A consumer brand sells cleaning appliances in supermarkets and online. Its customers live in flats with hard floors and thin rugs, and want dust, sand and crumbs gone daily without lifting a hand. They need a low-priced robot vacuum cleaner with a dock to which it returns and recharges by itself. It must fit under sofas, cross door sills, stop at stairs and touch furniture gently. Users empty it without tools. With the dust container out, no child's finger may reach a moving blade. It works indoors, among hair and fine dust, and must pass IEC 60335-2-2.

The brand's 19 V adapter, with its 5.5 x 2.1 mm barrel plug, must feed the dock. The brand's repair benches test 10.8 V batteries, so the robot runs on that voltage.

The product is made under contract by a moulder and assembler of small appliances. It has no plastic welding, and assembles by hand with electric screwdrivers. The moulds must pay back within the first year.

| Need | Target or limit |
|---|---|
| Volume | 60,000 sets a year |
| Robot, over its rigid parts | 360 mm across, 90 mm high at most |
| Dock | 230 wide, 110 deep, 115 mm high at most |
| Mass, robot and dock | 2.6 kg at most |
| Running time | 50 min at 22 W |
| Recharging | within 5 h |
| Travel speed | at least 0.2 m/s |
| Door sill | 12 mm |
| Dust held | at least 0.25 litres, weighing up to 3 N |
| Push on the front, head-on | 40 N without damage |
| Hand pressed on the top, anywhere | 50 N without damage |
| Factory cost, without adapter | USD 45 at most |

# The design

**1. What the numbers demand**

Fifty minutes at 22 W take 18.3 Wh. The robot is budgeted at 2.2 kg, or 21.6 N, and the dock at 0.14 kg. The hard cases are a 12 mm sill, a 40 N push on the front, and a 50 N hand at the edge of the top, which can tip almost the whole 72 N onto one wheel or the caster.

**2. Suction alone, and no map**

The fan takes 1.3 A, the wheels 0.34 A and the side brushes 0.24 A: 20.3 W at 10.8 V. A driven floor roller would have to share the remaining 1.7 W with the electronics and would add a gearbox, so it loses. Two side brushes sweep dirt to a plain suction mouth instead.

A scanning laser about 20 mm high on the 80 mm body would break the 90 mm limit, and the cost. Five infrared pairs, a sprung bumper and three downward sensors steer the robot.

**3. Battery ahead of the bin, fan behind it**

Two wheels and a front caster need the centre of mass ahead of the axle. It is estimated at 31 mm ahead, which puts 21.6 x 31/129 = 5 N on the caster and about 8 N on each wheel. With the 420 g pack as far behind the axle as it now lies ahead, the centre would move back by 420 x 154/2200 = 29 mm, and the caster would carry almost nothing.

The bin stands over the mouth and lifts out under a lid. Its rear corners are rounder than its front ones, so it goes in one way only.

**4. Nine nickel cells**

Nine NiMH cells give 10.8 V x 2.1 Ah = 22.7 Wh. Three lithium cells in series would be lighter, but need a protection circuit and dangerous-goods shipping. The mass limit allows the heavier pack, and the price favours it.

**5. Getting 64:1 beside a 60 mm wheel**

At 80 rpm a 60 mm wheel travels 0.25 m/s, and the motor turns at 5,120 rpm. Two stages of 8:1 would need a 96-tooth last gear, 58 mm across at module 0.6. On an axle 30 mm high it would almost touch the floor. Three 12:48 stages keep the case to a 17.4 mm radius.

- Rolling and lip drag, taken as a tenth of the weight, need about 0.03 N m a wheel. The drive is rated at 0.1 N m, which asks 2.1 mN m of the motor at 75 % efficiency. Its 3 W at 6,500 rpm are 4.4 mN m.
- The tyre slips at about 8 N x 0.8 x 30 mm = 0.2 N m, below the 0.3 N m peak.
- The axle runs in two sintered bushes. With 72 N on the wheel it sees 72 x 14/12 = 84 MPa; cold-drawn free-cutting steel yields above 400.

The brush drives use the same pinion and cluster gears with a 38-tooth last gear, 50.7:1. Three moulds thus make twelve gears for each robot.

**6. Crossing a sill higher than the belly**

The belly is 8.5 mm up, so a 12 mm sill can lift the robot off fixed wheels. Each gear case therefore swings on a pin 64 mm ahead of the axle and lets its wheel drop 16 mm.

A spring pulls 9.6 N at 33.6 mm from the pivot, 0.32 N m, or 5 N at the tyre. The 8 N under the wheel give 0.5 N m against it, less roughly 0.1 N m for the module's own weight, so the arm normally rides on its stop. That margin is small, but a stiffer spring would lift the body off the stops. The spring's tolerance and the module's true weight must be settled before release. A microswitch reports a dropped wheel.

The stop must also bear a hand on the top. With 72 N on one wheel, a lug on the gear case, at least 59 mm from the pivot, pushes up with at most 72 x 64/59 = 78 N. It meets the lower edge of the wheel hood's 1.6 mm wall, no more than 0.8 mm from the wall's middle, and a rib of the shell stands over the same wall. Over the lug's 6 mm that gives 78/9.6 + 78 x 0.8/2.56 = 33 MPa, and ABS yields near 40. Against the ear that holds the spring, the load could stand 8.6 mm out and bend the wall to about 120. The ear therefore clears the case by 0.4 mm. It needs no rib, which on one side would run into the spring, so one hood fits both sides.

The caster's cheeks, the brush hubs and the mouth have ramps for the sill. The wheels must climb it themselves. Square on, its edge lies 24 mm ahead of the axle and 18 mm below, so a smooth tyre would need a grip of 24/18 = 1.33, not 0.8. The 1.7 mm tread must hook the edge; if it can't, the tyre needs deeper lugs. A smooth wheel would have to be 110 mm across, more than the robot's height.

**7. A bumper that feels lightly and stops hard**

The narrow front rail slides 3 mm on two guide posts against two springs. Blades cut light gates after 1 mm, so no switch takes the blow. If one post took the whole 40 N, its foot would see 40 x 29/47 = 25 MPa. ABS yields near 40.

**8. Air path and small fingers**

The throat is 54 x 10 mm. An estimated 5 litres a second pass it at 9.6 m/s. The 48 mm impeller turns at 15,000 rpm, a tip speed of 38 m/s, for an estimated 860 Pa. Air rises through a chimney in the bin, lifts a silicone flap, and passes mesh, pleated filter and fan to slots in the rear skirt.

Bars across the fan inlet leave 4.5 mm gaps, and a magnetic switch holds the fan off while the bin is out.

**9. A dock that reaches under the robot**

Two nickel-plated bronze springs on a flat tongue touch pads under the robot's nose. The tongue lets the tall housing stay shallow, and its hollow front follows the robot's rim. Each spring touches about 2 mm inside the pad's front edge, so the robot must drive fully home. The contacts stay dead until a 0.1 mA probe finds the robot.

**10. Bought parts and wiring**

Brushed motors, battery, switches, sockets, axle bushes, pins, magnets and screws are bought. The main board lies above the battery. Different series or pole counts keep motor, supply and sensor plugs out of each other's sockets, and forks beside the bin hold the rear wires. Slack loops let the battery and top shell come away before they are unplugged.

**How it is made**

- Shell, chassis, cases, bin and dock: injection-moulded ABS, mostly with walls of 1.6 to 2.5 mm and 0.7 degrees of draft. Only a few moulds need slides, such as those for the exhaust slots and the dock's window.
- Gears: moulded acetal and PA6, paired so that unlike plastics mesh.
- Lenses and touch panel: moulded polycarbonate.
- Tyres and flap: pressed and cured. Seals: cut from foam. Mouth lip: extruded.
- Axles: turned and milled. Caster stem: cold headed. Contacts and pads: stamped.
- With no welding, the gear cases close with screws and a grease lip.

**How it goes together**

1. Build the wheel modules and the fan unit.
2. Fit pads, caster, mouth, floor sensors, power switch, socket and drop switches to the chassis.
3. Lower in wheel modules, hoods and springs, then build the brush drives in place and add the fan.
4. Add bumper, obstacle sensors and main board, and plug in the leads.
5. Fit battery and door from below, and the bin from above.
6. Close the finished top with six screws from below.
7. Build the dock; two screws clamp base, board and housing together.

For service, the battery is behind four screws, each side brush comes off with one, and the filter lifts out of the bin.

**Check against the brief**

| Target | Verdict |
|---|---|
| 60,000 a year | Not shown: moulded and stamped parts suit it, but mould cycles and hand-assembly time must be worked out |
| Robot 360 x 90 mm | Met: 326 across the bumper, 80 high; soft bristles reach about 21 beyond the rim |
| Dock 230 x 110 x 115 mm | Met: about 198 x 97 x 101 |
| 2.6 kg | Met by the 2.34 kg budget; to be weighed |
| 10.8 V, 50 min at 22 W | Met on paper: 22.7 Wh against 18.3; ageing to be tested |
| Recharge in 5 h | Estimated 3.9 h at 0.62 A; to be tested |
| 0.2 m/s | Met: 0.25 |
| 12 mm sill | Not shown: a smooth tyre would slip at a square edge; depth of tread to be settled by trial |
| Dust 0.25 litres, 3 N | Volume met: about 0.3 litres below the chimney's lip; lifting it full against its magnets to be tested |
| 40 N on the front | 25 MPa at most in a guide post; rail and window to be tested |
| 50 N on the top | 33 MPa at most in the hood's wall that stops a wheel, against ABS's 40; caster stem and its 2 mm seat in the chassis to be worked out for 72 N; the whole top to be tested |
| 19 V adapter | Met: 5.5 x 2.1 mm socket |
| Emptying without tools | Met: lid, bin and snap cover open by hand |
| Finger safety, IEC 60335-2-2 | 4.5 mm gaps; to be tested |
| Cleaning, stairs, gentle touch, return to dock | To be tested |
| Hair and fine dust | Felt washers guard the brush shafts, and hoods cover the wheels, but the floor is open round the gear cases; dust entering there, and hair winding on axles and caster roller, to be tested |
| USD 45, moulds paid back in a year | Not costed: parts, moulds and assembly must be priced before release; served by suction alone, nickel cells, brushed motors and shared gears |

Weak spots I accept: no roller for deep carpet, a heavy battery, and about 0.2 mm of play in the brush shaft's plain plastic bearing as moulded.

design.py (build123d, millimetres) builds the pieces and their assembly, and ends with product, the parts list, where each made piece names the folder of its shop programs. Its other words: bodies: what moves as one, the first standing still; joins: how the copies of a body hold; joints: a tree, each at 0 in the pose drawn; stops: copies that meet at the end of a range; couples: gears, screws, belts and cables; followers: pushed along until they touch; rolls: how it runs on the floor; springs: their two ends; cables: drawn only; order: each copy with the way it comes from, and how far; show: about six seconds of the product at work; along: threaded on before the wire is fixed; limbs: a latch, tab or flap that bends as part of its piece; carries: the load of its use; yearly: how many are made in a year; spec: the ratings, loads, sizes and flows of such a product; drives: what moves each axis. Part 1 of 4:

FILE: design.py
"""Robot vacuum cleaner with charging dock. x forward, y to its left, z up; the origin is on the floor under the body's middle."""
import math
from functools import cache

from build123d import *


# ---- Mouldings and screws
WALL, THIN, DRAFT = 2.0, 1.6, 0.7
BOSS, PILOT, CLEAR = 5.6, 2.05, 2.9  # for tapping screws 2.6
BOSS_3, PILOT_3, CLEAR_3 = 6.4, 2.35, 3.4  # for tapping screws 3
TOWER, TOWER_BORE = 7.4, 4.0  # tall bosses, cored from below
SCREW_TOWER, SCREW_WELL, SUNK_HEAD = 10.2, 6.8, 5.2  # towers that a screw goes up; a countersunk head
PCB, BOARD_R, LEAD_IN = 1.6, 2, 0.3
PRESS, PIN_PRESS, PIN_PLAY = 0.08, 0.02, 0.04  # how much smaller a hole is than a flanged bush or than the core of a knurled or grooved pin, or larger than a trapped pin
MAGNET, MAGNET_CUP = (6, 2), 9.2

# ---- Top shell
SHELL_WALL, INSET, INSET_FLOOR = 2.4, 1.6, 2.2
# Rings of the skin from the skirt up: radius and height at the front, the same at the rear,
# the bearing at which the one starts to turn into the other, and how far the black insets lie below the ring.
SKIN = [
    (160.6, 18, 160.6, 18, 110, 0), (160.3, 33, 159.8, 33, 110, 0), (160, 45, 158.4, 45, 110, 0), (159.5, 52, 156.8, 54, 110, 0),
    (156.8, 57, 155, 62, 110, 0), (151.5, 61, 153, 68, 108, 0.2), (144.5, 63.6, 149.5, 72, 105, 0.3), (136.5, 65.6, 142, 73.8, 98, 0.3),
    (126, 68.3, 128, 75.4, 85, 1.3), (110, 71.4, 110, 76.8, 70, 2.4), (86, 74.8, 86, 77.6, 60, 2.5), (55, 77.4, 55, 78.2, 60, 2.5), (20, 78.8, 20, 78.8, 60, 2.5),
]
REAR_BEARING = 166  # from here on the rings are the rear's
RING = 136.5  # outer edge of panel and crescents
SEAM = [(111.5, 64), (119.8, 65.4)]  # between panel and crescent, from the horn's tip to the ring
PANEL_EDGE = [(61, 0), (61.3, 14), (64.4, 34), (73, 47), (90.5, 56), (107, 60.3), SEAM[0]]
CRESCENT_INNER = [SEAM[0], (107, 68.6), (92, 76), (61.5, 84.5), (16.5, 92), (-30, 94), (-77, 93), (-101, 93.6), (-110, 97.5)]
CRESCENT_OUTER = [(-110, 97.5), (-106, 105), (-90, 116.2), (-63, 127), (-28, 134.6), (0, RING)]
CRESCENT_ENDS = [(-0.45, 0.89), (1, 0)]  # the ways in which its edge leaves the seam and meets the ring
LID_EDGE = [(40, 0), (39.9, 27), (37.6, 52), (28.7, 68), (9, 75.8), (-14, 79.3), (-47.5, 81.6), (-80, 81.2), (-108, 77.9), (-123, 70), (-127, 54), (-124, 38), (-118.5, 20), (-115, 0)]
LID_CROWN, LID_ARCH, LID_BOW, LID_WALL = (-42, 80), 415, 950, 2.3  # highest point; radii across and along
LID_GAP, LID_FRONT_GAP, INSET_GAP = 0.5, 0.7, 0.2
TAB_X, TAB, TAB_FRONT = -120, (10.5, 18), (-112, 28)  # finger tab: middle and half axes; its front edge, and that edge's radius
TAB_SEAM, TAB_BEVEL = (0.5, 0.3), (5, 1.2)  # width and depth of the seam along that edge; length and rise of the bevel underneath
DISH_X, DISH, DISH_ROWS = -126, (14, 21.5), [(64, 0.62), (66, 0.82), (70, 0.94), (74.5, 1), (81.5, 1.25)]  # finger dish: middle, half axes, and its size at each height
DISH_FRONT, DISH_SHELF = -117.6, 73.7  # under the tab it ends at a wall; it leaves 10 for a fingertip
SKIRT_Z, STEP_X, STEP_Z, NOTCH_X, NOTCH_Z = 45, -12, 48, 4.5, 50.5  # the skirt's edge steps up to the bumper
APRON = [(0, 21), (45, 23), (72, 27), (86, 33), (96, 41), (110, SKIRT_Z)]  # (y, z) of the skirt's edge at the rear
GRILLE_TOP, GRILLE_FOOT = [(0, 57.5), (30, 57), (55, 55), (80, 52), (102, 49.5)], [(0, 24.5), (35, 25.5), (62, 28.5), (80, 34), (91, 42), (102, 48.5)]
SLOT_W, SLOT_PITCH, SLOT_ANGLE = 1.8, 3.6, 27  # exhaust slots
TURRET_X, TURRET_Z, COLLAR, LENS, LENS_SPIGOT, LENS_H = 148.5, 66, 20, 17, 14, 5.5
PRISM_R, CAP_SEAT, SPIGOT_L, RECEIVER_D, RECEIVER_SEAT = 4.8, (13, 0.6), 6, 10.8, -4.6  # inside the lens
HINGE_X, HINGE_Z, NECK_W, NECK_R, NECK_T, TRUNNION, TRUNNION_L = 53, 70.2, 68, 13.2, 4, 5, 6  # gooseneck hinge; 25 N on the open lid give 24 MPa in the neck
LID_OPEN, HINGE_STOP = 100, (41.7, 73.3)  # the lid leans past its hinge, and the neck's arm meets this edge
HINGE_Y, HINGE_CAP_Z, HINGE_CAP, HINGE_SCREW = 38, 69, (7.4, 2.7), 6.6  # the caps under the trunnions: width and thickness
LID_RIBS, LID_RIB = [10.5 * k for k in range(-3, 4)], (-25, 6.3)  # where they end, and their depth at the neck
MAGNETS, MAGNET_Z, MAGNET_SUNK = [(-108, 45), (-108, -45)], 70.6, 2.4  # lid catch, about 6 N
SHELL_POSTS, POST_Z = [(x, s * y) for x, y in ((114, 78), (-58, 128), (-112, 64)) for s in (1, -1)], 52
KEYS, TOUCH_Z, TOUCH_SCREWS = [(81.5, y) for y in (-25.5, 0, 25.5)], 60, [(84, 42), (84, -42)]
TOUCH_BOARD, TOUCH_WINDOW, KEY_FOAM = (68, 124, 46), (73, 121, 33), (10, 9.8)  # x from, x to, half width; conductive pillars

# ---- Chassis
BELLY, FLOOR, FLAT_R, CHINE, SIDE_R, SIDE_TOP, FRONT_TOP = 8.5, 11, 148, (155.5, 17), 156.3, 48.6, 39
PAN_WALL, RIB, RIB_TOP, RIB_RING = FLOOR - BELLY, 1.3, 21, (141, 88)  # RIB_RING: radius, and the bearing at which it starts
RIBS = [((-68, 68), (-68, 140)), ((-12, 128), (-12, 156)), ((102, 29), (153, 29)), ((102, 47), (148, 47)), ((102, 66), (114, 78))]  # from and to, on each side
SPOKES, GUSSETS, GUSSET_TOP = [(130, 159), (124, 169), (130, 150.3)], [(142, 11), (141, 23), (141, 34.4), (145, 74), (147, 83), (141, 101), (141, 108)], 35  # from a radius to the wall, and bearing
PLENUM, PLENUM_TOP, PLENUM_NOTCH = (101, 154.3, 141.5), 53, (106.5, 49)  # walls that keep the exhaust to the grille: radii and bearing; those of the shell stand on them
NOSE_X, NOSE_W = 157.5, 33
WELL, WELL_TOP, WELL_R = (-84.5, 25.5, 66.5), 66, (8, 19)  # bin well at its floor: x from, x to, half width; its rear corners are the rounder, so the bin goes in one way only
BAY, BAY_TOP, PACK = (29, 100.5, 66.9), 35.2, (70, 133, 23.5)  # battery bay under its roof; nine sub-C cells 23 x 43 with their tabs, insulators and sleeve, at their largest
ROOF, LEAD_HOLE, BATTERY_PAD = BAY_TOP + WALL, (90, 99, 7), (36, 100, 1.3)
PACK_SOCKET = (94, 5.8, 10, 38.5)  # keyed, three ways: middle, sizes and top; it stands in the roof's hole
DOOR_T, DOOR_LEDGE, DOOR_SCREWS = 2.3, 1.7, [(41, 71.4), (41, -71.4), (105, 29), (105, -29)]
MOUTH_X, MOUTH, MOUTH_SCREWS, LIP_X, LIP_L = 9, (10, 54), [(9, 71), (9, -71)], -3, 104  # 5 litres a second rise through this throat at 9.6 m/s
WING = [(0.5, 31), (20, 55)]  # each wing leads from the lip's whole width to the throat
PAD_BEARING, PAD_R, PAD, PAD_T, PAD_BEND = 17, 135, (24, 40), 0.5, 0.5  # charging pads: radial and tangential size
PAD_SCREW, PAD_TAG, TAG_NECK, TAG_EYE = -8, (4.8, 10.5), 0.3, 1.5  # screw from the pad's middle; tab for a push-on receptacle 4.8 x 0.5: width and height
JACK_BEARING, JACK_Z, JACK_SEAT, JACK_BACK = -128, 39.5, 156.4, 153.2  # barrel socket 5.5 x 2.1
ROCKER_AT, ROCKER_Z, ROCKER_CUT = (-85, 92), 15, (13.5, 8.5)  # cut-out of a rocker switch 15 x 10.5
CLIFFS, CLIFF_Z, CLIFF_SCREW = [(146, 0), (140, 63.5), (140, -63.5)], 18, 10.8  # radius and bearing
CLIFF_HOLE, CLIFF_CELL, CLIFF_PANE = (7, 6.4), 3.9, 10.2  # lamp and sensor each have a cell this far from the middle, with a black wall between them
CLIFF_BOARD, CLIFF_SOCKET = (10, 29), (0, -11)
EYES, EYE_R, EYE_Z, EYE_PEG = [0, 26, -26, 63, -63], 129, 43.6, 6  # bearings of the obstacle sensors
EYE_BOARD, EYE_SOCKET = (-8, 10, 12), (-2, -8)
EYE_HOOD, EYE_TUNNEL, EYE_HOOD_H = (3.6, 24.5), (1.8, 6.2), 5.6  # x from and to, y from and to of each tunnel; the wall between them hides the window's echo
MAIN_BOARD, MAIN_Z, MAIN_SCREWS = (31, 103, 67), 47, [(x, y) for x in (40, 80) for y in (48, -48)]
CLIPS, FORK_Y, CLIP_Z = (-34, 30), 71.8, 54  # wire forks beside the well
# Sockets of the main board: those at its sides stand (x, y, ways, series), those at its front lie (y, ways, series). No plug fits a socket of another use.
SIDE_SOCKETS = {"drop": (36.5, 62.5, 2, "ZH"), "wheel": (48, 62.5, 6, "PH"), "side eye": (60.5, 62.5, 3, "PH"), "cliff": (70, 62.5, 3, "PH"), "brush": (78.5, 62.5, 2, "PH"), "eye": (87, 62.5, 3, "PH")}
POWER_SOCKETS = {"rocker": (49.5, 53.5, 2, "VH"), "fan": (60, 54.5, 2, "XH"), "jack": (50, -54.5, 2, "EH"), "touch": (62, -54.5, 4, "ZH")}
FRONT_SOCKETS, FRONT_X = {"eye": (-25, 3, "PH"), "cliff": (-14, 3, "PH"), "battery": (0, 3, "XH"), "pads": (13, 2, "EH")}, 97
PITCH = {"ZH": 1.5, "PH": 2, "EH": 2.5, "XH": 2.5, "VH": 3.96}
TOUCH_SOCKETS = {"main": (110, -42, 4), "turret": (120, 20, 3)}  # under the touch board

# ---- Bumper
RAIL_R, RAIL_FOOT, DECK, DECK_TOP, DECK_R, RAIL_END = 163, 32.5, 39.3, 41.3, 150, 9
WINDOW_R, TRAVEL = 159.2, 3
GUIDES, GUIDE_TOP, YAW = [(139, 27), (139, -27)], 41.6, 1.1  # a push on a flank swings the bumper by so many degrees about the far guide
END_POSTS, END_POST, END_FLOAT = [(18, 146), (18, -146)], 4, (2.6, 3.5, 2.35)  # how far its ends float round their posts: forward, back and to each side
END_RIB = (145.5, 152, 78)  # ribs of the shell keep the ends down: radii and bearing
BUFFER_X, BUFFER_Y, BUFFER_Z, BUFFER_D, BUFFER_L, BUFFER_WIRE = 94, 24, 40.3, 6, 24, 0.45  # return springs
GATE_AT, GATE, GATE_GAP = (97.5, 58), (4.2, 8, 5.2), 4  # light gates under the main board
BLADE, BLADE_TOP, BLADE_TRIP, BLADE_ARM = (5, 1.2), 45, 1, (105.5, 110.5)  # a blade cuts the beam after 1 of the 3 mm, at 2 N head-on and less on a flank

# ---- Gearing: 12:48, 12:48 and 12:48 to the wheels, 12:48, 12:48 and 12:38 to the brushes
FINE, COARSE, PINION, WHEEL, BRUSH_TEETH, SHIFT, BACKLASH = 0.5, 0.6, 12, 48, 38, 0.35, 0.05
STAGE, LAST_STAGE = FINE * (PINION + WHEEL) / 2, COARSE * (PINION + WHEEL) / 2
FACE, GEAR_PIN, GEAR_BORE, PIN_BOSS, END_PLAY = 3.5, 2, 2.2, 4.5, 0.2
WHEEL_PIN, BRUSH_PIN = (1.2, 18), (2.9, 20)  # foot and length of the pins, which lie between two blind holes
# Heights over the motor's seat, from and to: the pinion, the two clusters and the output gear.
PINION_AT, FIRST_AT, SECOND_AT, OUTPUT_AT = (2.3, 7), (3.2, 11.7), (7.4, 17.4), (12.1, 16.3)
MOTOR_D, MOTOR_BOSS, MOTOR_SCREW, WHEEL_MOTOR_L, BRUSH_MOTOR_L, ENCODER_L = 24.4, 6.4, 8.5, 30.8, 18.4, 8  # can motors 370 and 310

# ---- Wheel modules, each with x forward from the axle, y up and z inboard from the case's outer face
AXLE_X, WHEEL_R, WHEEL_W, WHEEL_Y, CASE_Y, RIM_R, RIM_CROWN, LUGS = -12, 30, 18, 113, 98, 25.5, 0.12, 18
TYRE_GRIP, TYRE_KEYS, TYRE_KEY = 0.25, 6, (0.6, 7, 2)  # the stretch adds 0.25 to the tyre's radius, and the load takes it off; keys on the rim lie in its pockets
PIVOT_X, PIVOT_Z, PIVOT_D, PIVOT_L, DROP = 52, 21, 3, 30, 14.5  # DROP: degrees that the arm swings down
KEEPER = 4.4  # from the pivot pin to the washer-head screw that keeps it in its saddle
CASE_H, CASE_R, MOTOR_R, CASE_SCREWS = 18.5, 17.4, 13.4, [(60.5, 8), (22, 15.8), (-14, -13.2)]
SECOND_X, FIRST_X, MOTOR_X = LAST_STAGE, LAST_STAGE + STAGE, LAST_STAGE + 2 * STAGE
BUSH_D, BUSH_BORE, BUSH_L, BUSH_FLANGE, BUSH_T = 9, 5, 5, 13, 2  # sintered bush 5 x 9 x 5
SPRING_Y, SPRING_Z, SPRING_D, SPRING_WIRE, HOOK_X, HORN_T = 96.5, 54.6, 8, 0.8, 46, 3  # 9.6 N give 0.32 N m on the arm, and the robot's weight holds it on its stop with 0.4
SPRING_L = HOOK_X - AXLE_X + BOSS / 2
SWITCH_PINS, SWITCH_HOLE, SWITCH_T, SWITCH_BOSS, SWITCH_PILOT, SWITCH_GRIP = 9.5, 2.35, 6.4, 4.4, 1.6, 6.2  # microswitch 20 x 10, held by two tapping screws 2 x 12
LEVER_AT, LEVER_L, LEVER_T, LEVER_FREE, LEVER_PRESSED = (-8.6, 7.6), 25, 0.3, 12.5, 2  # slopes; it trips at 5 degrees, 1.3 mm before the cam's flat, and its spring takes what is over
CAM_X = -39.9
TAIL = [(-28, FLOOR), (-34, FLOOR), (CAM_X, 24), (CAM_X, 28), (-38.4, 29.3), (-20, 28.4)]  # (x, z) with the wheel dropped: stop and switch cam
TAIL_POCKET = [(-31.9, 14.4, 0.8), (-28.5, 25.6, 1.5), (-36.2, 25.6, 1.8)]
DROP_SWITCH, DROP_SWITCH_Z = (CAM_X - LEVER_AT[1] - LEVER_T / 2 - LEVER_L * math.sin(math.radians(LEVER_PRESSED)), 80.5), 22
AXLE_D, AXLE_BODY, AXLE_FLAT, BODY_FLAT, AXLE_TAP = 4.96, 7, 2.1, 2.8, 2.5  # its end and both flats taper with the draft of the wheel's socket, and bear all along: 20 MPa at 0.3 N m
AXLE_AT = (-19, -5.2, 4.15, 11, 16.35, 22)  # end, wheel's two flats, shoulder, gear's flat, shoulder, end
HOOD_R, HOOD_W, HOOD_SCREWS, HOOD_BOSS, EAR_GAP, EAR_T = 31.5, 20.6, [(18, 16.4), (-18, 16.4)], 18, 0.4, 2.6  # the ear holds the spring, and clears the gear case
STOP_LUG, STOP_L = (-1, 5, 6, 16.8), 4.3  # on the gear case; it meets the edge of the hood's wall from below, with 33 MPa at most when 72 N are on the wheel
HOOD_TOP = WHEEL_R + HOOD_R + THIN

# ---- Brush drives, each with its origin on the chassis floor and z along the brush's axis
BRUSH_AT, BRUSH_SEAT, BRUSH_CASE_R, BRUSH_SHAFT, BRUSH_SQUARE = (86, 100), 24, 15, 7, 4.8
BRUSH_FIRST, BRUSH_SECOND = -120, -60  # bearings of the two pins
BRUSH_BUSH, BRUSH_BUSH_TOP = (10, 12.4, 1), FLOOR + BRUSH_SEAT - OUTPUT_AT[1] - END_PLAY  # outside, flange and its thickness
BRUSH_EARS, BRUSH_R, BRUSH_PARK = [(21, 2), (-21, 2), (0, 19.8)], 52, 5 * 360 / BRUSH_TEETH
BRUSH_ROOF, BRUSH_FACE, BRUSH_PLAY = 12.4, 3.2, 0.2  # the hub lies in a recess of the belly; the gear ends 1.2 under the first gear's pinion
HUB_Z, HUB, HUB_R, HUB_FLAT, HUB_RAMP = 8.5, (5, BRUSH_ROOF - 0.3), 13, 6, 25  # end of the shaft; hub from and to; a sill lifts it by its ramp until its rim meets the roof
TUFT_AT, TUFT_SLOPE, TUFT_D, TUFT_L, TUFT_HOLE = (4.4, 9), 14, 3, 10, 3.1  # radius and height of a tuft's end; the length that is bound; its drilled hole
FELT, FELT_T = (12, 7.4), 1

# ---- Caster
CASTER_X, CASTER_CUP, CASTER_ROOF, TRAIL, ROLLER_R, ROLLER_W = 122, 29, 22.3, 5, 7, 10
STEM, STEM_TOP, STEM_L, STEM_HEAD = 3, 32, 15, (5.6, 1.4)
SKID_Z = 2.5  # the fork's cheeks lift the nose onto a sill, and leave this much for the roller to climb

# ---- Bin, and the fan with z forward from the motor's seat and y up
FAN_X, FAN_Z, FAN_BACK, FAN_L, INLET, IMPELLER_R, VANES = -104.9, 43.5, -8, 16.7, 28, 24, 9  # the scroll reaches back round the motor, and is 23 wide
SCROLL, TONGUE, OUTLET = (25.3, 30.3), -6, 32  # radii inside, at the tongue and at the outlet, which is 23 x 24
FAN_SCREWS, FAN_FEET, FAN_FOOT_Z = [(27, 12.5), (-28.5, 13.5), (-21, -26.5)], [(-122, 24), (-122, -24)], 42  # the feet are behind the scroll, out of its jet
FAN_MOTOR, FAN_BOSS, FAN_SHAFT, FAN_SCREW = (27.7, 32.6), 10, 2.3, 8  # can motor 365
GUARD, GUARD_BARS, GUARD_H, GUARD_RING = 1.4, 4, 3.4, 30.6  # bars across the inlet leave gaps of 4.5, too narrow for a child's finger
BIN, BIN_R, BIN_Z, BIN_TOP, CHIMNEY_TOP, CHIMNEY_WALL = (-83.5, 25.4, 65.5), (7, 18), 13, 63, 44, 1.4
FLAP, FLAP_L, FLAP_BAR, FLAP_OPEN = (13.8, 0.5), 62, (4.8, 4), 60  # its leaf lies on the chimney until about 70 Pa lift it
FLAP_PEGS, FLAP_PEG, FLAP_GRIP = (-19, 0, 19), 2.4, 0.3  # its bar is stretched over these
FILTER_W, FILTER_H, FILTER_T, FILTER_SEAL = 84, 47.2, 16, 5  # the seal's width and thickness
FILTER_LEDGE, PLEATS, MESH_T = 4.2, (54, 11), 0.3  # 250 cm2 of paper in so many folds of this depth, behind a mesh
PULL, FILTER_RIB_TOP = (28, 11), 59.5  # pull tabs: from this y to the frame's end, and their length; they pass over the ribs one way round only
FILTER_X = BIN[0] + WALL + 0.68 * FILTER_SEAL
LATCH_X, LATCH_W, LATCH_Z, LATCH_H, LATCH_T, BARB = -30, 16, 47, 12, 1.6, 0.8  # a fingertip presses each barb through its window with about 5 N
GASKET_T, GASKET_GAP, GASKET_W, SEAL_T, SEAL_D = 3, 1.4, 4, 6, 43  # foam at the bin's inlet and outlet, squeezed by about 30 %
BIN_MAGNETS, BIN_MAGNET_SUNK = [(-6, 57), (-6, -57)], 2.2  # they draw the bin onto its gasket with about 9 N
BIN_SENSOR, SENSOR_MAGNET = (33, -10), (23.8, 52.3)  # a Hall switch on the main board lets the fan run while this magnet (x, z) faces it

# ---- Dock; its own frame has x away from the middle of a robot that stands square to it
DOCK_YAW, DOCK_FOOT, DOCK_TILT = -7, 4.2, 0.15
# Rows of the housing: height, back and its half width, wing tip, and the middle of the hollow front.
DOCK = [(DOCK_FOOT, 221, 73.6, 142, 102, 165.5), (11, 220.8, 72.6, 148.5, 97, 167), (24, 220.4, 70.5, 153, 90.5, 168), (44, 220, 67.8, 156.5, 82, 168.6), (66, 219.4, 64.5, 164.5, 71.5, 169.4),
        (81, 219, 62.2, 171, 64.5, 170.6), (87.5, 218.3, 61, 174, 61.5, 172), (90.5, 216.5, 59, 176.6, 59, 174.4), (91.5, 213, 55.4, 180, 55.4, 178)]
DOCK_TURRET, DOCK_TURRET_Z, DOCK_LAMP, LAMP_Z, BEACON_Z = 186.5, 94, (186, -29), 87, 86.2
DOCK_WINDOW, TONGUE_R = (38, 46, 62), 137  # half width, from, to
TONGUE_SIDE = [(124, 84), (131, 90.8), (156, 95.6)]
DOCK_LIP, DOCK_LIP_W = [(126.3, 83.2, 1.2), (132.5, 88.4, 2), (141, 90.6, 3.6), (152, 92, 8)], 4  # each wing runs out into a lip along the tongue: x, y and height
DOCK_JACK, DOCK_JACK_TURN = (174.8, -85.4, 11), 19  # barrel socket 5.5 x 2.1, square to the side wall
DOCK_SCREWS, DOCK_BOARD, DOCK_BOARD_Z = [(203, 44), (203, -44)], (177, 212, 52), 57
DOCK_SOCKETS = {"jack": (190, 44, 2, "EH"), "contacts": (190, -44, 2, "XH"), "turret": (207, -24, 2, "PH"), "lamp": (207, 24, 2, "ZH")}  # on the board, which hangs face down
BEAMS, BEAM_SPLAY, BEAM_SLIT, BEAM_CELL = (199, 8.5), 15, 1.6, 2.6  # three lamps behind a baffle: the middle beam is 10 degrees wide, and the outer ones end on the axis
BAFFLE_SCREWS, BAFFLE_H, NUT_POCKET = [(192, 20), (192, -20)], 5.8, 0.9  # the pocket in the base lets the socket's nut stop at any angle
DOCK_FEET, FOOT = [(209, 60), (209, -60), (139, 42), (139, -42)], (8, 2.2)
LEAF_W, LEAF_T, LEAF_BEND, LEAF_ROOT, LEAF_SCREW, LEAF_KNEE = 8, 0.3, 0.9, 182, 174, 165  # charging contacts, radii from the robot's middle
LEAF_RISE, LEAF_FALL, LEAF_TIP, LEAF_TAG, LEAF_HOLE = 10, 30, 5.5, 7, 2.3
LEAF_FREE = 4.5  # degrees that a contact springs up when the robot leaves: 1.7 mm and about 1 N


# ---- Forms that many pieces share
UP, DOWN = (Align.CENTER, Align.CENTER, Align.MIN), (Align.CENTER, Align.CENTER, Align.MAX)
CUT, SIDES = Mode.SUBTRACT, (1, -1)  # left and right


def polar(r, bearing, x=0, y=0):
    return x + r * math.cos(math.radians(bearing)), y + r * math.sin(math.radians(bearing))


def turned(point, angle, about=(0, 0)):
    dx, dy = point[0] - about[0], point[1] - about[1]
    return polar(math.hypot(dx, dy), math.degrees(math.atan2(dy, dx)) + angle, *about)


def both(x, y):
    return [(x, y), (x, -y)]


def lean(height, draft=DRAFT):
    return abs(height) * math.tan(math.radians(draft))


def pin(at, d, z0, z1):
    """A plain round pin or hole."""
    return Solid.make_cylinder(d / 2, abs(z1 - z0), Plane((*at, min(z0, z1))))


def bore(at, d, mouth, end, taper=0.0):
    """A round hole with a lead-in at its mouth."""
    way = math.copysign(1, end - mouth)
    side = [(0, mouth), (d / 2 + LEAD_IN, mouth), (d / 2, mouth + way * LEAD_IN), (d / 2 - taper, end), (0, end)]
    return Solid.revolve(Face(Wire.make_polygon([(at[0] + r, at[1], z) for r, z in side])), 360, Axis((*at, 0), (0, 0, 1)))


def pilot(at, d, mouth, end):
    """The drafted hole for a tapping screw."""
    return bore(at, d, mouth, end, lean(end - mouth))


def post(at, d, root, tip):
    """A drafted round boss or core, d across at its tip."""
    return Solid.make_cone(d / 2 + lean(tip - root), d / 2, abs(tip - root), Plane((*at, root), x_dir=(1, 0, 0), z_dir=(0, 0, tip - root)))


def box(x0, x1, y0, y1, z0, z1):
    return Solid.make_box(abs(x1 - x0), abs(y1 - y0), abs(z1 - z0), Plane((min(x0, x1), min(y0, y1), min(z0, z1))))


def block(x0, x1, y0, y1, root, tip, r=0.0):
    """A drafted rib, pad or core with corners of radius r, of these sizes at its tip."""
    def outline(z, grow):
        w, h = abs(x1 - x0) + 2 * grow, abs(y1 - y0) + 2 * grow
        face = Face.make_rect(w, h, Plane(((x0 + x1) / 2, (y0 + y1) / 2, z)))
        return (face.fillet_2d(r + grow, face.vertices()) if r else face).outer_wire()
    return Solid.make_loft([outline(root, lean(tip - root)), outline(tip, 0)], ruled=True)


def hull(circles, z, grow=0.0):
    """The belt round circles (x, y, r), which are listed anticlockwise."""
    ways = [math.degrees(math.atan2(b[1] - a[1], b[0] - a[0]) - math.acos((a[2] - b[2]) / math.dist(a[:2], b[:2]))) for a, b in zip(circles, circles[1:] + circles[:1])]
    on = lambda c, way: (*polar(c[2] + grow, way, c[0], c[1]), z)
    edges = []
    for k, c in enumerate(circles):
        come, go = ways[k - 1], ways[k - 1] + (ways[k] - ways[k - 1]) % 360
        edges += [Edge.make_three_point_arc(on(c, come), on(c, (come + go) / 2), on(c, go)), Edge.make_line(on(c, go), on(circles[(k + 1) % len(circles)], go))]
    return Wire(edges)


def tub(circles, root, tip, grow=0.0):
    """A drafted body or core on such a belt, which it has at its tip."""
    return Solid.make_loft([hull(circles, root, grow + lean(tip - root)), hull(circles, tip, grow)], ruled=True)


def corners(x0, x1, half, front, rear):
    """The circles of a belt that is round these sizes, with one radius at its front corners and another at its rear ones."""
    return [(x1 - front, front - half, front), (x1 - front, half - front, front), (x0 + rear, half - rear, rear), (x0 + rear, rear - half, rear)]


def notch(width, z, depth):
    """A U that is open above, cut along x through a wall at the origin."""
    return Solid.extrude(Face(Plane.YZ.offset(-depth / 2) * hull([(0, z, width / 2), (0, z + 50, width / 2 + lean(50))], 0)), (depth, 0, 0))


def shifted(points, by, closed=False):
    """Points moved to the right of their direction of travel; by is one distance or one for each."""
    out = []
    for k, p in enumerate(points):
        a, b = (points[k - 1], points[(k + 1) % len(points)]) if closed else (points[max(k - 1, 0)], points[min(k + 1, len(points) - 1)])
        ways = [Vector(q[1] - o[1], o[0] - q[0]).normalized() for o, q in ((a, p), (p, b)) if o != q]
        way = sum(ways[1:], ways[0]).normalized() * (by[k] if isinstance(by, list) else by)
        out.append((p[0] + way.X, p[1] + way.Y))
    return out


def mirrored(half):
    """A whole outline from its half at +y."""
    return half + [(x, -y) for x, y in half[::-1] if y]


def loop(points, like=None, parts=1):
    """A closed smooth curve, paced as the outline 'like' is, in so many edges."""
    like, run = like or points, [0]
    for a, b in zip(like, like[1:] + like[:1]):
        run.append(run[-1] + math.dist(a[:2], b[:2]))
    whole = Edge.make_spline([Vector(p) for p in points], periodic=True, parameters=run)
    return Wire([whole.trim(k / parts, (k + 1) / parts) for k in range(parts)] if parts > 1 else [whole])


def prism(wire, z0=58, z1=86):
    return Solid.make_loft([wire.moved(Pos(0, 0, z)) for z in (z0, z1)], ruled=True)


def hollowed(outside, room):
    """A shell from its outside and its room, which stand on one plane and meet nowhere else."""
    (*outer, foot), (*inner, mouth) = (sorted(s.faces(), key=lambda f: -max(v.Z for v in f.vertices())) for s in (outside, room))
    return Solid(Shell([*outer, *inner, Face(foot.outer_wire(), [mouth.outer_wire()])]))


def faired(rows, steps=3):
    """More rows, on a cubic spline through the given ones: a loft through a few uneven sections bulges."""
    columns = []
    for values in zip(*rows):
        bends = [0.0] * len(values)
        for _ in range(20):
            for k in range(1, len(values) - 1):
                bends[k] = (6 * (values[k - 1] - 2 * values[k] + values[k + 1]) - bends[k - 1] - bends[k + 1]) / 4
        at = lambda k, t: values[k] * (1 - t) + values[k + 1] * t - t * (1 - t) * (bends[k] * (2 - t) + bends[k + 1] * (1 + t)) / 6
        columns.append([at(k, n / steps) for k in range(len(values) - 1) for n in range(steps)] + [values[-1]])
    return list(zip(*columns))


# ---- The skin, from which shell and insets are cut, and the lid's crowned face
def meridian(bearing, wall=0.0, sunk=0.0):
    line = []
    for r0, z0, r1, z1, start, sink in SKIN:
        t = min(max((abs(bearing) - start) / (REAR_BEARING - start), 0), 1)
        t = t * t * (3 - 2 * t)
        line.append((r0 + (r1 - r0) * t, z0 + (z1 - z0) * t - sink * sunk))
    line = shifted(line, -wall)
    return faired([(line[0][0], SKIN[0][1]), *line[1:-1], (SKIN[-1][0], SKIN[-1][1] - wall - SKIN[-1][5] * sunk)])


def inset_height(x, y):
    line, r = meridian(math.degrees(math.atan2(y, x)), sunk=1), math.hypot(x, y)
    (r0, z0), (r1, z1) = next((a, b) for a, b in zip(line, line[1:]) if b[0] <= r)
    return z0 + (z1 - z0) * (r - r0) / (r1 - r0)


@cache
def skin(wall=0.0, sunk=0.0):
    bearings = range(-180, 180, 12)
    lines = [meridian(b, wall, sunk) for b in bearings]
    even = [polar(1, b) for b in bearings]
    return Solid.make_loft([loop([(*polar(line[k][0], b), line[k][1]) for b, line in zip(bearings, lines)], even) for k in range(len(lines[0]))])


def under_insets(depth):
    return skin(sunk=1).moved(Pos(0, 0, -depth))


def lid_height(x, y):
    return LID_CROWN[1] - (x - LID_CROWN[0]) ** 2 / (2 * LID_BOW) - y * y / (2 * LID_ARCH)


def under_lid(depth):
    """All that lies more than depth under the lid's crowned face."""
    (x, z), long, wide = LID_CROWN, 105, 100
    net = [[(x + i * long, j * wide, z - depth - (2 * abs(i) - 1) * long**2 / (2 * LID_BOW) - (2 * abs(j) - 1) * wide**2 / (2 * LID_ARCH)) for j in (-1, 0, 1)] for i in (-1, 0, 1)]
    return Solid.extrude(Face.make_bezier_surface(net), (0, 0, -60))


def curve(points, tangents=None):
    return Edge.make_spline([Vector(p) for p in points], tangents and [Vector(t) for t in tangents], scale=False)


def ring_arc(a, b, r):
    middle = Vector(a).normalized() + Vector(b).normalized()
    return Edge.make_three_point_arc(Vector(a), middle.normalized() * r, Vector(b))


def crescent_line(grow):
    """From the seam round the crescent's rear tip to the ring."""
    line = shifted(CRESCENT_INNER + CRESCENT_OUTER[1:], -grow)
    return [*line[:-1], (0, RING + grow)]


def crescent_outline(grow=0.0):
    line, seam = crescent_line(grow), polar(RING + grow, math.degrees(math.atan2(SEAM[1][1], SEAM[1][0])))
    return Wire([curve(line, CRESCENT_ENDS), ring_arc(line[-1], seam, RING + grow), Edge.make_line(seam, line[0])])


def panel_outline(grow=0.0):
    half = shifted(PANEL_EDGE, -grow)
    line = [(x, -y) for x, y in half[:0:-1]] + [(PANEL_EDGE[0][0] - grow, 0)] + half[1:]
    seam = polar(RING + grow, math.degrees(math.atan2(SEAM[1][1] + grow, SEAM[1][0])))
    other = (seam[0], -seam[1])
    return Wire([curve(line), Edge.make_line(line[-1], seam), ring_arc(seam, other, RING + grow), Edge.make_line(other, line[0])])


def lid_points(grow=0.0):
    """The lid's outline, or with grow its recess, which leaves more room at the hinge."""
    return [(x + LID_FRONT_GAP * (grow > 0 and x > 20), y) for x, y in shifted(mirrored(LID_EDGE), grow, closed=True)]


def inset_flank(points, slope):
    """The flank that rises from an inset's edge to the raised frame, which lies to the left of these points."""
    edge, sections = curve(points), []
    for k in range(25):
        p, way = edge.position_at(k / 24), edge.tangent_at(k / 24)
        at = lambda across, z: (p.X - way.Y * across, p.Y + way.X * across, z)
        z = inset_height(p.X, p.Y) + 0.4 * (p.X < -90)
        sections.append(Wire.make_polygon([at(-1.8, z - 1.8 * slope), at(9, z + 9 * slope), at(9, 90), at(-1.8, 90)]))
    return Solid.make_loft(sections)


def lid_flank():
    """The same round the lid's recess; it is flatter toward the hinge."""
    points = lid_points(LID_GAP)
    slopes = [0.27 if x > 20 else 0.45 if x > 0 else 0.7 for x, y in points]
    foot, crest = shifted(points, -1.2, closed=True), shifted(points, [min(5 / s, 14) for s in slopes], closed=True)
    low = [(*q, lid_height(*p) - 1.2 * s) for p, q, s in zip(points, foot, slopes)]
    high = [(*q, lid_height(*p) + min(5, 14 * s)) for p, q, s in zip(points, crest, slopes)]
    return Solid.make_loft([loop(ring, points, 6) for ring in ([(*q, 84) for q in foot], low, high, [(*q, 95) for q in crest])], ruled=True)


def black_outline(grow=0.0):
    """Panel and crescents together: a horseshoe round the horns."""
    side, half = crescent_line(grow), shifted(PANEL_EDGE, -grow)
    side[0] = half[-1] = (SEAM[0][0] - 1.6 * grow, SEAM[0][1])
    left = curve(side, CRESCENT_ENDS)
    across = curve([(x, -y) for x, y in half[:0:-1]] + [(PANEL_EDGE[0][0] - grow, 0)] + half[1:])
    return Wire([across, left, Edge.make_three_point_arc((0, RING + grow), (RING + grow, 0), (0, -RING - grow)), left.mirror(Plane.XZ)])


def finger_dish(wall=0.0):
    rows = [(z - wall, f) for z, f in DISH_ROWS[:-1]] + DISH_ROWS[-1:]
    dish = Solid.make_loft([Wire([Edge.make_ellipse(DISH[1] * f + wall, DISH[0] * f + wall, Plane((DISH_X, 0, z), x_dir=(0, 1, 0), z_dir=(0, 0, 1)))]) for z, f in faired(rows, 2)])
    return dish - block(DISH_FRONT + wall, -90, -40, 40, 50, DISH_SHELF - 0.75 * wall)


def plenum_walls():
    """They hang from the shell: a collar onto the well's rear wall, and a rib onto each wall of the plenum."""
    (start, _, bearing), gap = PLENUM, 0.3
    collar = tub(corners(*WELL, *WELL_R), 85, WELL_TOP + gap, 2.1) & block(-100, -74, -80, 80, 85, WELL_TOP + gap)
    rib = block(start + 2, 170, -RIB / 2, RIB / 2, 85, PLENUM_TOP + gap) + block(start - 1, start + 3, -0.4, 0.4, 85, WELL_TOP + gap)
    return collar + [rib.rotate(Axis.Z, s * bearing) for s in SIDES]


def shell_outside():
    """The skin with the beds of panel, crescents and lid, and the flanks that rise from them to the frame."""
    left, half = inset_flank([(115, 63.8), *CRESCENT_INNER[1:-1]], 0.55), [*PANEL_EDGE[:-1], (116, 62.5)]
    with BuildPart() as outside:
        add(skin())
        add(prism(black_outline()) - under_insets(INSET + 0.05), mode=CUT)
        add(prism(loop(lid_points(LID_GAP), parts=8)) - under_lid(LID_WALL + 0.3), mode=CUT)
        add([left, left.mirror(Plane.XZ)], mode=CUT)
        add(inset_flank([(x, -y) for x, y in half[:0:-1]] + half, 0.6), mode=CUT)
        add(lid_flank(), mode=CUT)
        add(finger_dish(), mode=CUT)
        add(post((TURRET_X, 0), COLLAR, 50, TURRET_Z))
    return outside.part


def shell_room():
    grow = [INSET_FLOOR + LID_GAP + 1.2 * (x > 0) for x, y in mirrored(LID_EDGE)]
    with BuildPart() as room:
        add(skin(SHELL_WALL, 0.4))
        add(prism(black_outline(INSET_FLOOR + 0.5)) - under_insets(INSET + INSET_FLOOR), mode=CUT)
        add(prism(loop(shifted(mirrored(LID_EDGE), grow, closed=True), parts=8)) - under_lid(LID_WALL + 0.3 + INSET_FLOOR), mode=CUT)
        add(lid_flank().moved(Pos(0, 0, -SHELL_WALL)), mode=CUT)
        add(finger_dish(INSET_FLOOR), mode=CUT)
        add(plenum_walls(), mode=CUT)
    return room.part


def skirt_cut(rise=0.0, far=170):
    """All that lies under the skirt's edge."""
    with BuildPart() as under:
        with BuildSketch(Plane.XZ):
            steps = [(NOTCH_X + 0.5, NOTCH_Z), (NOTCH_X, STEP_Z), (STEP_X + 0.5, STEP_Z), (STEP_X, SKIRT_Z)]
            Polygon((-100, 0), (far, 0), (far, NOTCH_Z + rise), *[(x - rise, z + rise) for x, z in steps], (-100, SKIRT_Z + rise), align=None)
        extrude(amount=far, both=True)
        with BuildSketch(Plane.YZ.offset(-100)):
            with BuildLine():
                edge = [(y, z + rise) for y, z in APRON]
                Spline([(-y, z) for y, z in edge[:0:-1]] + edge, tangents=((1, 0), (1, 0)), tangent_scalars=(1, 1))
                Polyline(edge[-1], (far, edge[-1][1]), (far, 0), (-far, 0), (-far, edge[-1][1]), (-edge[-1][0], edge[-1][1]))
            make_face()
        extrude(amount=100 - far)
    return under.part


@cache
def grille():
    """The exhaust slots, each drawn straight back."""
    def level(line, y):
        return next((z0 + (z1 - z0) * (abs(y) - y0) / (y1 - y0) for (y0, z0), (y1, z1) in zip(line, line[1:]) if abs(y) <= y1), math.nan)
    slots = []
    for k in range(-16, 17):
        middle, way = Vector(-112, 0, 41 + k * SLOT_PITCH / math.cos(math.radians(SLOT_ANGLE))), Vector(0, *polar(1, 180 - SLOT_ANGLE))
        inside = [t for t in range(-125, 126) if level(GRILLE_FOOT, (p := middle + way * t).Y) < p.Z < level(GRILLE_TOP, p.Y)]
        if len(inside) > 8:
            plane = Plane(middle + way * (inside[0] + inside[-1]) / 2, x_dir=way, z_dir=(-1, 0, 0))
            ends = (inside[-1] - inside[0] - SLOT_W) / 2
            slots.append(Solid.extrude(Face(plane * hull([(-ends, 0, SLOT_W / 2), (ends, 0, SLOT_W / 2)], 0)), (-55, 0, 0)))
    return slots


def hinge_screws():
    return [p for s in SIDES for p in both(HINGE_X + s * HINGE_SCREW, HINGE_Y)]


def hatch():
    return tub(corners(*WELL, *WELL_R), 85, 62, 0.7)


def neck_slot(end, top):
    return box(WELL[1] - 2, end, -NECK_W / 2 - 0.8, NECK_W / 2 + 0.8, 62, top)


def make_top_shell():
    with BuildPart() as shell:
        add(hollowed(shell_outside(), shell_room()))
        add(skirt_cut(), mode=CUT)
        add(grille(), mode=CUT)
        # Bosses, saddles, magnet cups and the ribs over the wheel hoods and the bumper's ends hang from the inside
        roof = lambda x, y: lid_height(x, y) - 3.4 if abs(y) < 70 and x < 0 else inset_height(x, y) - 2.6
        bosses = [post(p, BOSS_3, roof(*p), POST_Z) for p in SHELL_POSTS] + [post(p, BOSS, roof(*p), TOUCH_Z + PCB) for p in TOUCH_SCREWS]
        saddles = [block(HINGE_X - HINGE_SCREW, HINGE_X + HINGE_SCREW, s * HINGE_Y - 0.8, s * HINGE_Y + 0.8, 75, HINGE_CAP_Z) for s in SIDES] + [post(p, BOSS, 75, HINGE_CAP_Z) for p in hinge_screws()]
        ribs = [block(AXLE_X - THIN / 2, AXLE_X + THIN / 2, s * (WHEEL_Y - HOOD_W / 2 - 2), s * (WHEEL_Y - 4.5), 67.9, HOOD_TOP + 0.2) for s in SIDES]
        ribs += [block(*END_RIB[:2], -RIB / 2, RIB / 2, 70, GUIDE_TOP + 0.1).rotate(Axis.Z, s * END_RIB[2]) & skin(1.2) for s in SIDES]
        add(bosses + saddles + ribs + [post(p, MAGNET_CUP + 2.4, lid_height(*p) - 3.2, MAGNET_Z - MAGNET_SUNK - 1.4) for p in MAGNETS])
        pilots = [pilot(p, PILOT_3, POST_Z, roof(*p) - 0.4) for p in SHELL_POSTS] + [pilot(p, PILOT, TOUCH_Z + PCB, roof(*p) - 0.4) for p in TOUCH_SCREWS]
        pilots += [pilot(p, PILOT, HINGE_CAP_Z, HINGE_CAP_Z + 5.8) for p in hinge_screws()]
        bed = hull([(HINGE_X + x, HINGE_Z + z, TRUNNION / 2 + 0.08) for x, z in ((0, 0), (-2.3, -3.9), (0.1, -3.9))], 0)  # open below and to the rear, where the lid comes in
        beds = [Solid.extrude(Face(Plane.XZ.offset(s * HINGE_Y - 2) * bed), (0, -4, 0)) for s in SIDES]
        cups = [post(p, MAGNET_CUP, 80, MAGNET_Z) + pin(p, MAGNET[0] + 0.1, MAGNET_Z - MAGNET_SUNK, MAGNET_Z) for p in MAGNETS]
        # Openings: bin and hinge neck, keys, turret
        opening = hatch() + neck_slot(HINGE_STOP[0], 80) + neck_slot(HINGE_STOP[0] + 3.4, HINGE_STOP[1])
        edge = [(HINGE_STOP[0] - 0.7, HINGE_STOP[1] + 1), (HINGE_STOP[0] + 3.3, 80), (HINGE_STOP[0] - 0.7, 80)]  # bevelled, for the neck swings round it
        opening += Solid.extrude(Face(Wire.make_polygon([(x, -NECK_W / 2 - 0.8, z) for x, z in edge])), (0, NECK_W + 1.6, 0))
        window = block(TOUCH_WINDOW[0], TOUCH_WINDOW[1], -TOUCH_WINDOW[2], TOUCH_WINDOW[2], 80, 60, 5)
        add([*pilots, *beds, *cups, opening, window, pilot((TURRET_X, 0), LENS_SPIGOT + 0.25, TURRET_Z, 52)], mode=CUT)
    return shell.part


def inset(outline):
    with BuildPart() as plate:
        add(prism(outline))
        add(under_insets(0), mode=Mode.INTERSECT)
        add(under_insets(INSET), mode=CUT)
    return plate.part


@cache
def make_left_crescent():
    return inset(crescent_outline(-INSET_GAP))


def make_right_crescent():
    with BuildPart() as crescent:
        add(make_left_crescent())
        mirror(about=Plane.XZ, mode=Mode.REPLACE)
    return crescent.part


def make_touch_panel():
    return inset(panel_outline(-INSET_GAP))


LID_FRONT = HINGE_X - NECK_R - 0.1


def neck_profile():
    """The gooseneck as seen from the side: down from the lid's edge, round the hinge, and an arm up to it whose rear face is the stop."""
    stop, outer, top = turned(HINGE_STOP, LID_OPEN, (HINGE_X, HINGE_Z)), NECK_R + NECK_T, HINGE_Z + TRUNNION / 2 + 0.1
    rear = lambda z: (stop[0] + math.copysign(lean(z - stop[1]), z - stop[1]), z)
    with BuildSketch() as side:
        with Locations((HINGE_X, HINGE_Z)):
            Circle(outer)
        Polygon((0, 40), (rear(40)[0] + NECK_T, 40), (rear(HINGE_Z)[0] + NECK_T, HINGE_Z), (0, HINGE_Z), align=None, mode=Mode.INTERSECT)
        with Locations((HINGE_X, HINGE_Z)):
            Circle(NECK_R, mode=CUT)
        foot = HINGE_Z - NECK_R - 1
        Polygon(rear(foot), (rear(foot)[0] + NECK_T, foot), (rear(HINGE_Z)[0] + NECK_T, HINGE_Z), (rear(HINGE_Z)[0] + NECK_T - 1, top), rear(top), align=None)
        Polygon((HINGE_X - outer, HINGE_Z), (HINGE_X - NECK_R, HINGE_Z), (LID_FRONT - 0.1, 80), (HINGE_X - outer - 0.4, 80), align=None)
        fillet(side.vertices().sort_by_distance((*rear(HINGE_Z - NECK_R), 0))[0], 0.9)
    return side.sketch


def neck_slice(x0, x1):
    return block(x0, x1, 0.25 - NECK_W / 2, NECK_W / 2 - 0.25, 84, 52)


def lid_rib(y):
    root, (end, depth) = HINGE_X - NECK_R - NECK_T + 1.5, LID_RIB
    side = [(root, 1), (root, LID_WALL + depth), (end, LID_WALL - 0.4), (end, 1)]
    web = Solid.extrude(Face(Wire.make_polygon([(x, y - 2, lid_height(x, y) - under) for x, under in side])), (0, 4, 0))
    return web & block(end - 1, root + 1, y - 0.5, y + 0.5, 82, 66)


def tab_bevel():
    (long, rise), tip = TAB_BEVEL, TAB_X - TAB[0]
    z = lid_height(tip, 0) - LID_WALL + 0.2 + rise
    side = [(tip - long, z + rise), (tip + 2 * long, z - 2 * rise), (tip - long, z - 2 * rise)]
    return Solid.extrude(Face(Wire.make_polygon([(x, -TAB[1], z) for x, z in side])), (0, 2 * TAB[1], 0))


def make_lid():
    with BuildPart() as lid:
        add(prism(loop(lid_points(), parts=8)) + box(30, LID_FRONT, -NECK_W / 2, NECK_W / 2, 58, 86))
        split(bisect_by=Plane.YZ.offset(LID_FRONT), keep=Keep.BOTTOM)
        add(under_lid(0), mode=Mode.INTERSECT)
        add(under_lid(LID_WALL), mode=CUT)
        # Finger tab: a raised lens with a seam along its front edge
        (front, r), (wide, deep) = TAB_FRONT, TAB_SEAM
        oval, behind = prism(Wire([Edge.make_ellipse(TAB[1], TAB[0], Plane((TAB_X, 0, 0), x_dir=(0, 1, 0), z_dir=(0, 0, 1)))])), lambda grow: pin((front - r, 0), 2 * (r + grow), 58, 86)
        add(behind(wide) - behind(-0.2) - under_lid(deep) & box(TAB_X - 2, front + 2, -TAB[1] - 1.5, TAB[1] + 1.5, 58, 86), mode=CUT)
        add((oval & behind(0) & under_lid(-0.4)) - under_lid(LID_WALL - 0.2) - tab_bevel())
        # Gooseneck, trunnions, ribs and magnet bosses
        neck = extrude(Plane.XZ * neck_profile(), amount=NECK_W, both=True, mode=Mode.PRIVATE) & neck_slice(30, 60) & under_lid(1)
        reach = NECK_W / 2 + TRUNNION_L
        trunnions = Solid.make_cylinder(TRUNNION / 2 - 0.05, 2 * reach, Plane((HINGE_X, -reach, HINGE_Z), z_dir=(0, 1, 0))) - neck_slice(30, 60)
        add(neck + trunnions + [lid_rib(y) for y in LID_RIBS])
        add([post(p, MAGNET_CUP - 0.8, lid_height(*p) - 1, MAGNET_Z + 0.05) for p in MAGNETS])
        add([pin(p, MAGNET[0] + 0.1, MAGNET_Z, MAGNET_Z + MAGNET_SUNK) for p in MAGNETS], mode=CUT)
    return lid.part


def make_hinge_cap():
    """Its origin is on the face that lies against the shell's bosses."""
    (wide, thick), axis = HINGE_CAP, HINGE_Z - HINGE_CAP_Z
    round_bar = lambda r: Solid.make_cylinder(r, 2 * wide, Plane((0, -wide, axis), z_dir=(0, 1, 0)))
    with BuildPart() as cap:
        add([box(-12, 12, -wide, wide, -thick, 0), round_bar(TRUNNION / 2 + 3.1)])
        add(tub([(s * HINGE_SCREW, 0, wide / 2 - lean(6)) for s in SIDES], 0, -6), mode=Mode.INTERSECT)
        add([round_bar(TRUNNION / 2 + 0.05)] + [pin((s * HINGE_SCREW, 0), CLEAR, -thick, 0) for s in SIDES], mode=CUT)
    return cap.part


def make_turret_lens():
    """Clear and solid: its hollow cone of 45 degrees is past polycarbonate's critical 39, so it mirrors level beams down to the receiver, and the beacon's light out level."""
    (seat, deep), r, spigot, bed = CAP_SEAT, LENS / 2, LENS_SPIGOT / 2, RECEIVER_D / 2 + 0.04
    top = LENS_H - deep
    return turned_part([(0, -0.9), (bed - 0.8, -0.9), (bed - 0.7, RECEIVER_SEAT), (bed, RECEIVER_SEAT), (bed, -SPIGOT_L), (spigot - lean(SPIGOT_L), -SPIGOT_L), (spigot, 0), (r + lean(LENS_H), 0),
                        (r, LENS_H), (seat / 2, LENS_H), (seat / 2, top), (PRISM_R, top), (0.2, top - PRISM_R + 0.2), (0, top - PRISM_R + 0.2)])


def make_turret_cap():
    """It keeps dust and daylight out of the lens's cone."""
    with BuildPart() as cap:
        Cylinder(LENS / 2, 1.8, align=UP)
        fillet(cap.edges().group_by(Axis.Z)[-1], 0.7)
        Cylinder(CAP_SEAT[0] / 2 - 0.05, CAP_SEAT[1] - 0.1, align=DOWN)
    return cap.part


# ---- Bumper
def behind_bumper():
    """The rail's ends slant, and are rounded below."""
    toe, heel = (RAIL_END + 11, -200, RAIL_FOOT), (RAIL_END + 4, -200, RAIL_FOOT + 2.9)
    side = [heel, *[(x, -200, z) for x, z in ((RAIL_END, DECK), (RAIL_END + 0.3, 70), (-170, 70), (-170, 0), (toe[0], 0))], toe]
    outline = Wire([*Wire.make_polygon(side, close=False).edges(), Edge.make_three_point_arc(toe, (RAIL_END + 7.3, -200, RAIL_FOOT + 0.9), heel)])
    return Solid.extrude(Face(outline), (0, 400, 0))

def make_bumper():
    with BuildPart() as rail:
        with BuildSketch(Plane.XZ) as section:
            Polygon((DECK_R, DECK), (RAIL_R - 2.7, DECK), (RAIL_R - 1.9, DECK - 0.8), (RAIL_R - 1.7, RAIL_FOOT), (RAIL_R, RAIL_FOOT), (RAIL_R - 0.15, DECK - 0.5), (WINDOW_R + 0.8, DECK_TOP),
                    (WINDOW_R - 1.7, DECK_TOP), (WINDOW_R - 1.7, DECK_TOP + 2), (WINDOW_R - 2.9, DECK_TOP + 2), (WINDOW_R - 2.9, DECK_TOP), (DECK_R, DECK_TOP), align=None)
            fillet([v for v in section.vertices() if abs(v.X - RAIL_R + 0.15) < 0.01], 2)
        revolve(axis=Axis.Z)
        add(behind_bumper(), mode=CUT)
        # Lugs with guide slots, spring spigots and blades, and windows round the end posts
        seat, (back, front), edge, y, half = BUFFER_X + BUFFER_L, BLADE_ARM, GATE_AT[0] + BLADE_TRIP, GATE_AT[1], BLADE[1] / 2
        with BuildSketch(Plane.XY.offset(DECK)):
            Polygon((seat, BUFFER_Y - 4), (130, BUFFER_Y - 4), (138, 10), (138, 0), (154, 0), (153, 24), (146, 45), (front, 45), (front, y + half), (edge, y + half), (edge, y - half),
                    (edge + BLADE[0], y - half), (back, y - 4), (back, 37), (seat, 34), align=None)
            Polygon((seat - 5, BUFFER_Y - 1.5), (seat, BUFFER_Y - 2), (seat, BUFFER_Y + 2), (seat - 5, BUFFER_Y + 1.5), align=None)
            Polygon((RAIL_END + 1.5, 139), (34, 139), (42, 146), (RAIL_END + 1.5, 152), align=None)
            mirror(about=Plane.XZ)
        extrude(amount=DECK_TOP - DECK)
        add([block(edge + 0.05, edge + BLADE[0], s * y - half + 0.05, s * y + half - 0.05, DECK_TOP, BLADE_TOP) for s in SIDES])
        forward, backward, aside = END_FLOAT
        with BuildSketch(Plane.XY.offset(DECK)):
            with Locations([(x + TRAVEL / 2, y) for x, y in GUIDES]):
                RectangleRounded(BOSS + TRAVEL + 0.1, BOSS + 0.6, BOSS / 2)
            with Locations([(x + (backward - forward) / 2, y) for x, y in END_POSTS]):
                RectangleRounded(END_POST + forward + backward, END_POST + 2 * aside, END_POST / 2 - 0.5)
        extrude(amount=DECK_TOP - DECK, mode=CUT)
    return rail.part


def make_bumper_window():
    with BuildPart() as window:
        with BuildSketch(Plane.XZ):
            Polygon((WINDOW_R - 1.65, DECK_TOP), (WINDOW_R + 0.1, DECK_TOP), (WINDOW_R - 0.1, NOTCH_Z - 0.5), (WINDOW_R - 1.45, NOTCH_Z - 0.5), align=None)
        revolve(axis=Axis.Z)
        split(bisect_by=Plane.YZ.offset(RAIL_END - 0.5))
    return window.part


# ---- Dock
def dock_section(row, wall=0.0):
    """Four sides with soft corners; the front is hollow, and the upper rows fall toward the back."""
    z, back, half, tip_x, tip_y, middle = row
    corners = [Vector(back, -half), Vector(back, half), Vector(tip_x, tip_y), Vector(2 * middle - tip_x - 5 * (middle - tip_x) / 28, 0), Vector(tip_x, -tip_y)]
    ways = [(b - a).normalized() for a, b in zip(corners, corners[1:] + corners[:1])]
    inward = [Vector(-w.Y, w.X) for w in ways]
    corners = [c + (inward[k - 1] + inward[k]) * (wall / (1 + inward[k - 1].dot(inward[k]))) for k, c in enumerate(corners)]
    lift = lambda p: Vector(p.X, p.Y, z - DOCK_TILT * (p.X - DOCK_TURRET + 6) * max(z - DOCK_FOOT, 0) / (DOCK[-1][0] - DOCK_FOOT))
    ends = {k: (corners[k] - ways[k - 1] * cut, corners[k] + ways[k] * cut) for k, cut in ((0, 6 - wall), (1, 6 - wall), (2, 13 - 2 * wall), (4, 13 - 2 * wall))}
    edges = []
    for k, n in ((0, 1), (1, 2), (2, 4), (4, 0)):
        between = corners[3] if k == 2 else (ends[k][1] + ends[n][0]) / 2
        edges += [Edge.make_bezier(*map(lift, (ends[k][0], corners[k], ends[k][1]))), Edge.make_bezier(*map(lift, (ends[k][1], between, ends[n][0])))]
    return Wire(edges)


@cache
def dock_skin(wall=0.0):
    """The housing's outside, or with wall its room, which is open below."""
    rows = [(z - wall * min(max((z - 80) / 10, 0), 1), *rest) for z, *rest in DOCK]
    return Solid.make_loft([dock_section(row, wall) for row in faired(rows)])


def dock_top(x):
    return DOCK[-1][0] - DOCK_TILT * (x - DOCK_TURRET + 6)


def dock_pane(grow, start=150, end=180):
    half, z0, z1 = DOCK_WINDOW
    with BuildPart() as pane:
        with BuildSketch(Plane.YZ.offset(start)):
            with Locations((0, (z0 + z1) / 2)):
                RectangleRounded(2 * (half + grow), z1 - z0 + 2 * grow, 5 + grow)
        extrude(amount=end - start)
    return pane.part


JACK_BAY = Pos(*DOCK_JACK[:2]) * Rot(0, 0, DOCK_JACK_TURN)


def jack_bay(wall=0.0):
    """The recess round the dock's socket, or with wall the flat behind it."""
    top = DOCK_JACK[2] + (24 if wall else 7)
    return block(-8.5 - wall, 8.5 + wall, -30, wall - lean(top - DOCK_JACK[2]), DOCK_FOOT - 2, top).moved(JACK_BAY)


def leaf_notches():
    return [box(160, LEAF_SCREW - 2.5, -LEAF_W / 2 - 0.3, LEAF_W / 2 + 0.3, 0, DOCK_FOOT + LEAF_T + 0.5).rotate(Axis.Z, s * PAD_BEARING) for s in SIDES]


def dock_lip():
    sections, path = [], [(x, y) for x, y, high in DOCK_LIP]
    for (x, y, high), left, right in zip(DOCK_LIP, shifted(path, -DOCK_LIP_W / 2), shifted(path, DOCK_LIP_W / 2)):
        at = lambda t, z: (left[0] + t * (right[0] - left[0]), left[1] + t * (right[1] - left[1]), DOCK_FOOT + z)
        crown = [at(0.05, high - 0.7), at(0.5, high), at(0.95, high - 0.7)]
        sections.append(Wire([Edge.make_three_point_arc(*crown), *Wire.make_polygon([crown[2], at(1, 0), at(0, 0), crown[0]], close=False).edges()]))
    return Solid.make_loft(sections) - dock_skin(0.97)


def make_dock_housing():
    with BuildPart() as housing:
        add(hollowed(dock_skin() + post((DOCK_TURRET, 0), COLLAR, 84, DOCK_TURRET_Z), dock_skin(WALL) - jack_bay(WALL)))
        add([dock_lip(), dock_lip().mirror(Plane.XZ)])
        add([jack_bay(), notch(8.2, -DOCK_JACK[2], 8).moved(JACK_BAY * Rot(180, 0, 90))], mode=CUT)
        add(dock_pane(-1.5), mode=CUT)
        add(dock_pane(0.15) - dock_skin(1.1), mode=CUT)
        # Bosses for the base, the board and the two lamps
        screws, turret = [(p, BOSS_3, PILOT_3) for p in DOCK_SCREWS] + [(p, BOSS, PILOT) for p in BAFFLE_SCREWS], (DOCK_TURRET, 0)
        add([post(p, d, dock_top(p[0]) - 1, DOCK_BOARD_Z + PCB) for p, d, hole in screws] + [post(DOCK_LAMP, BOSS, dock_top(DOCK_LAMP[0]) - 1, LAMP_Z), post(turret, LENS_SPIGOT + 3.4, dock_top(DOCK_TURRET), BEACON_Z)])
        holes = [pilot(p, hole, DOCK_BOARD_Z + PCB, dock_top(p[0]) - 3) for p, d, hole in screws]
        holes += [pilot(turret, LENS_SPIGOT + 0.2, DOCK_TURRET_Z, BEACON_Z + THIN), bore(turret, 3.1, BEACON_Z, DOCK_TURRET_Z), bore(DOCK_LAMP, 3.1, LAMP_Z, 95)]
        add(holes + leaf_notches(), mode=CUT)
    return housing.part


def make_dock_window():
    with BuildPart() as window:
        add(dock_pane(0))
        add(dock_skin(), mode=Mode.INTERSECT)
        add(dock_skin(0.97), mode=CUT)
    return window.part
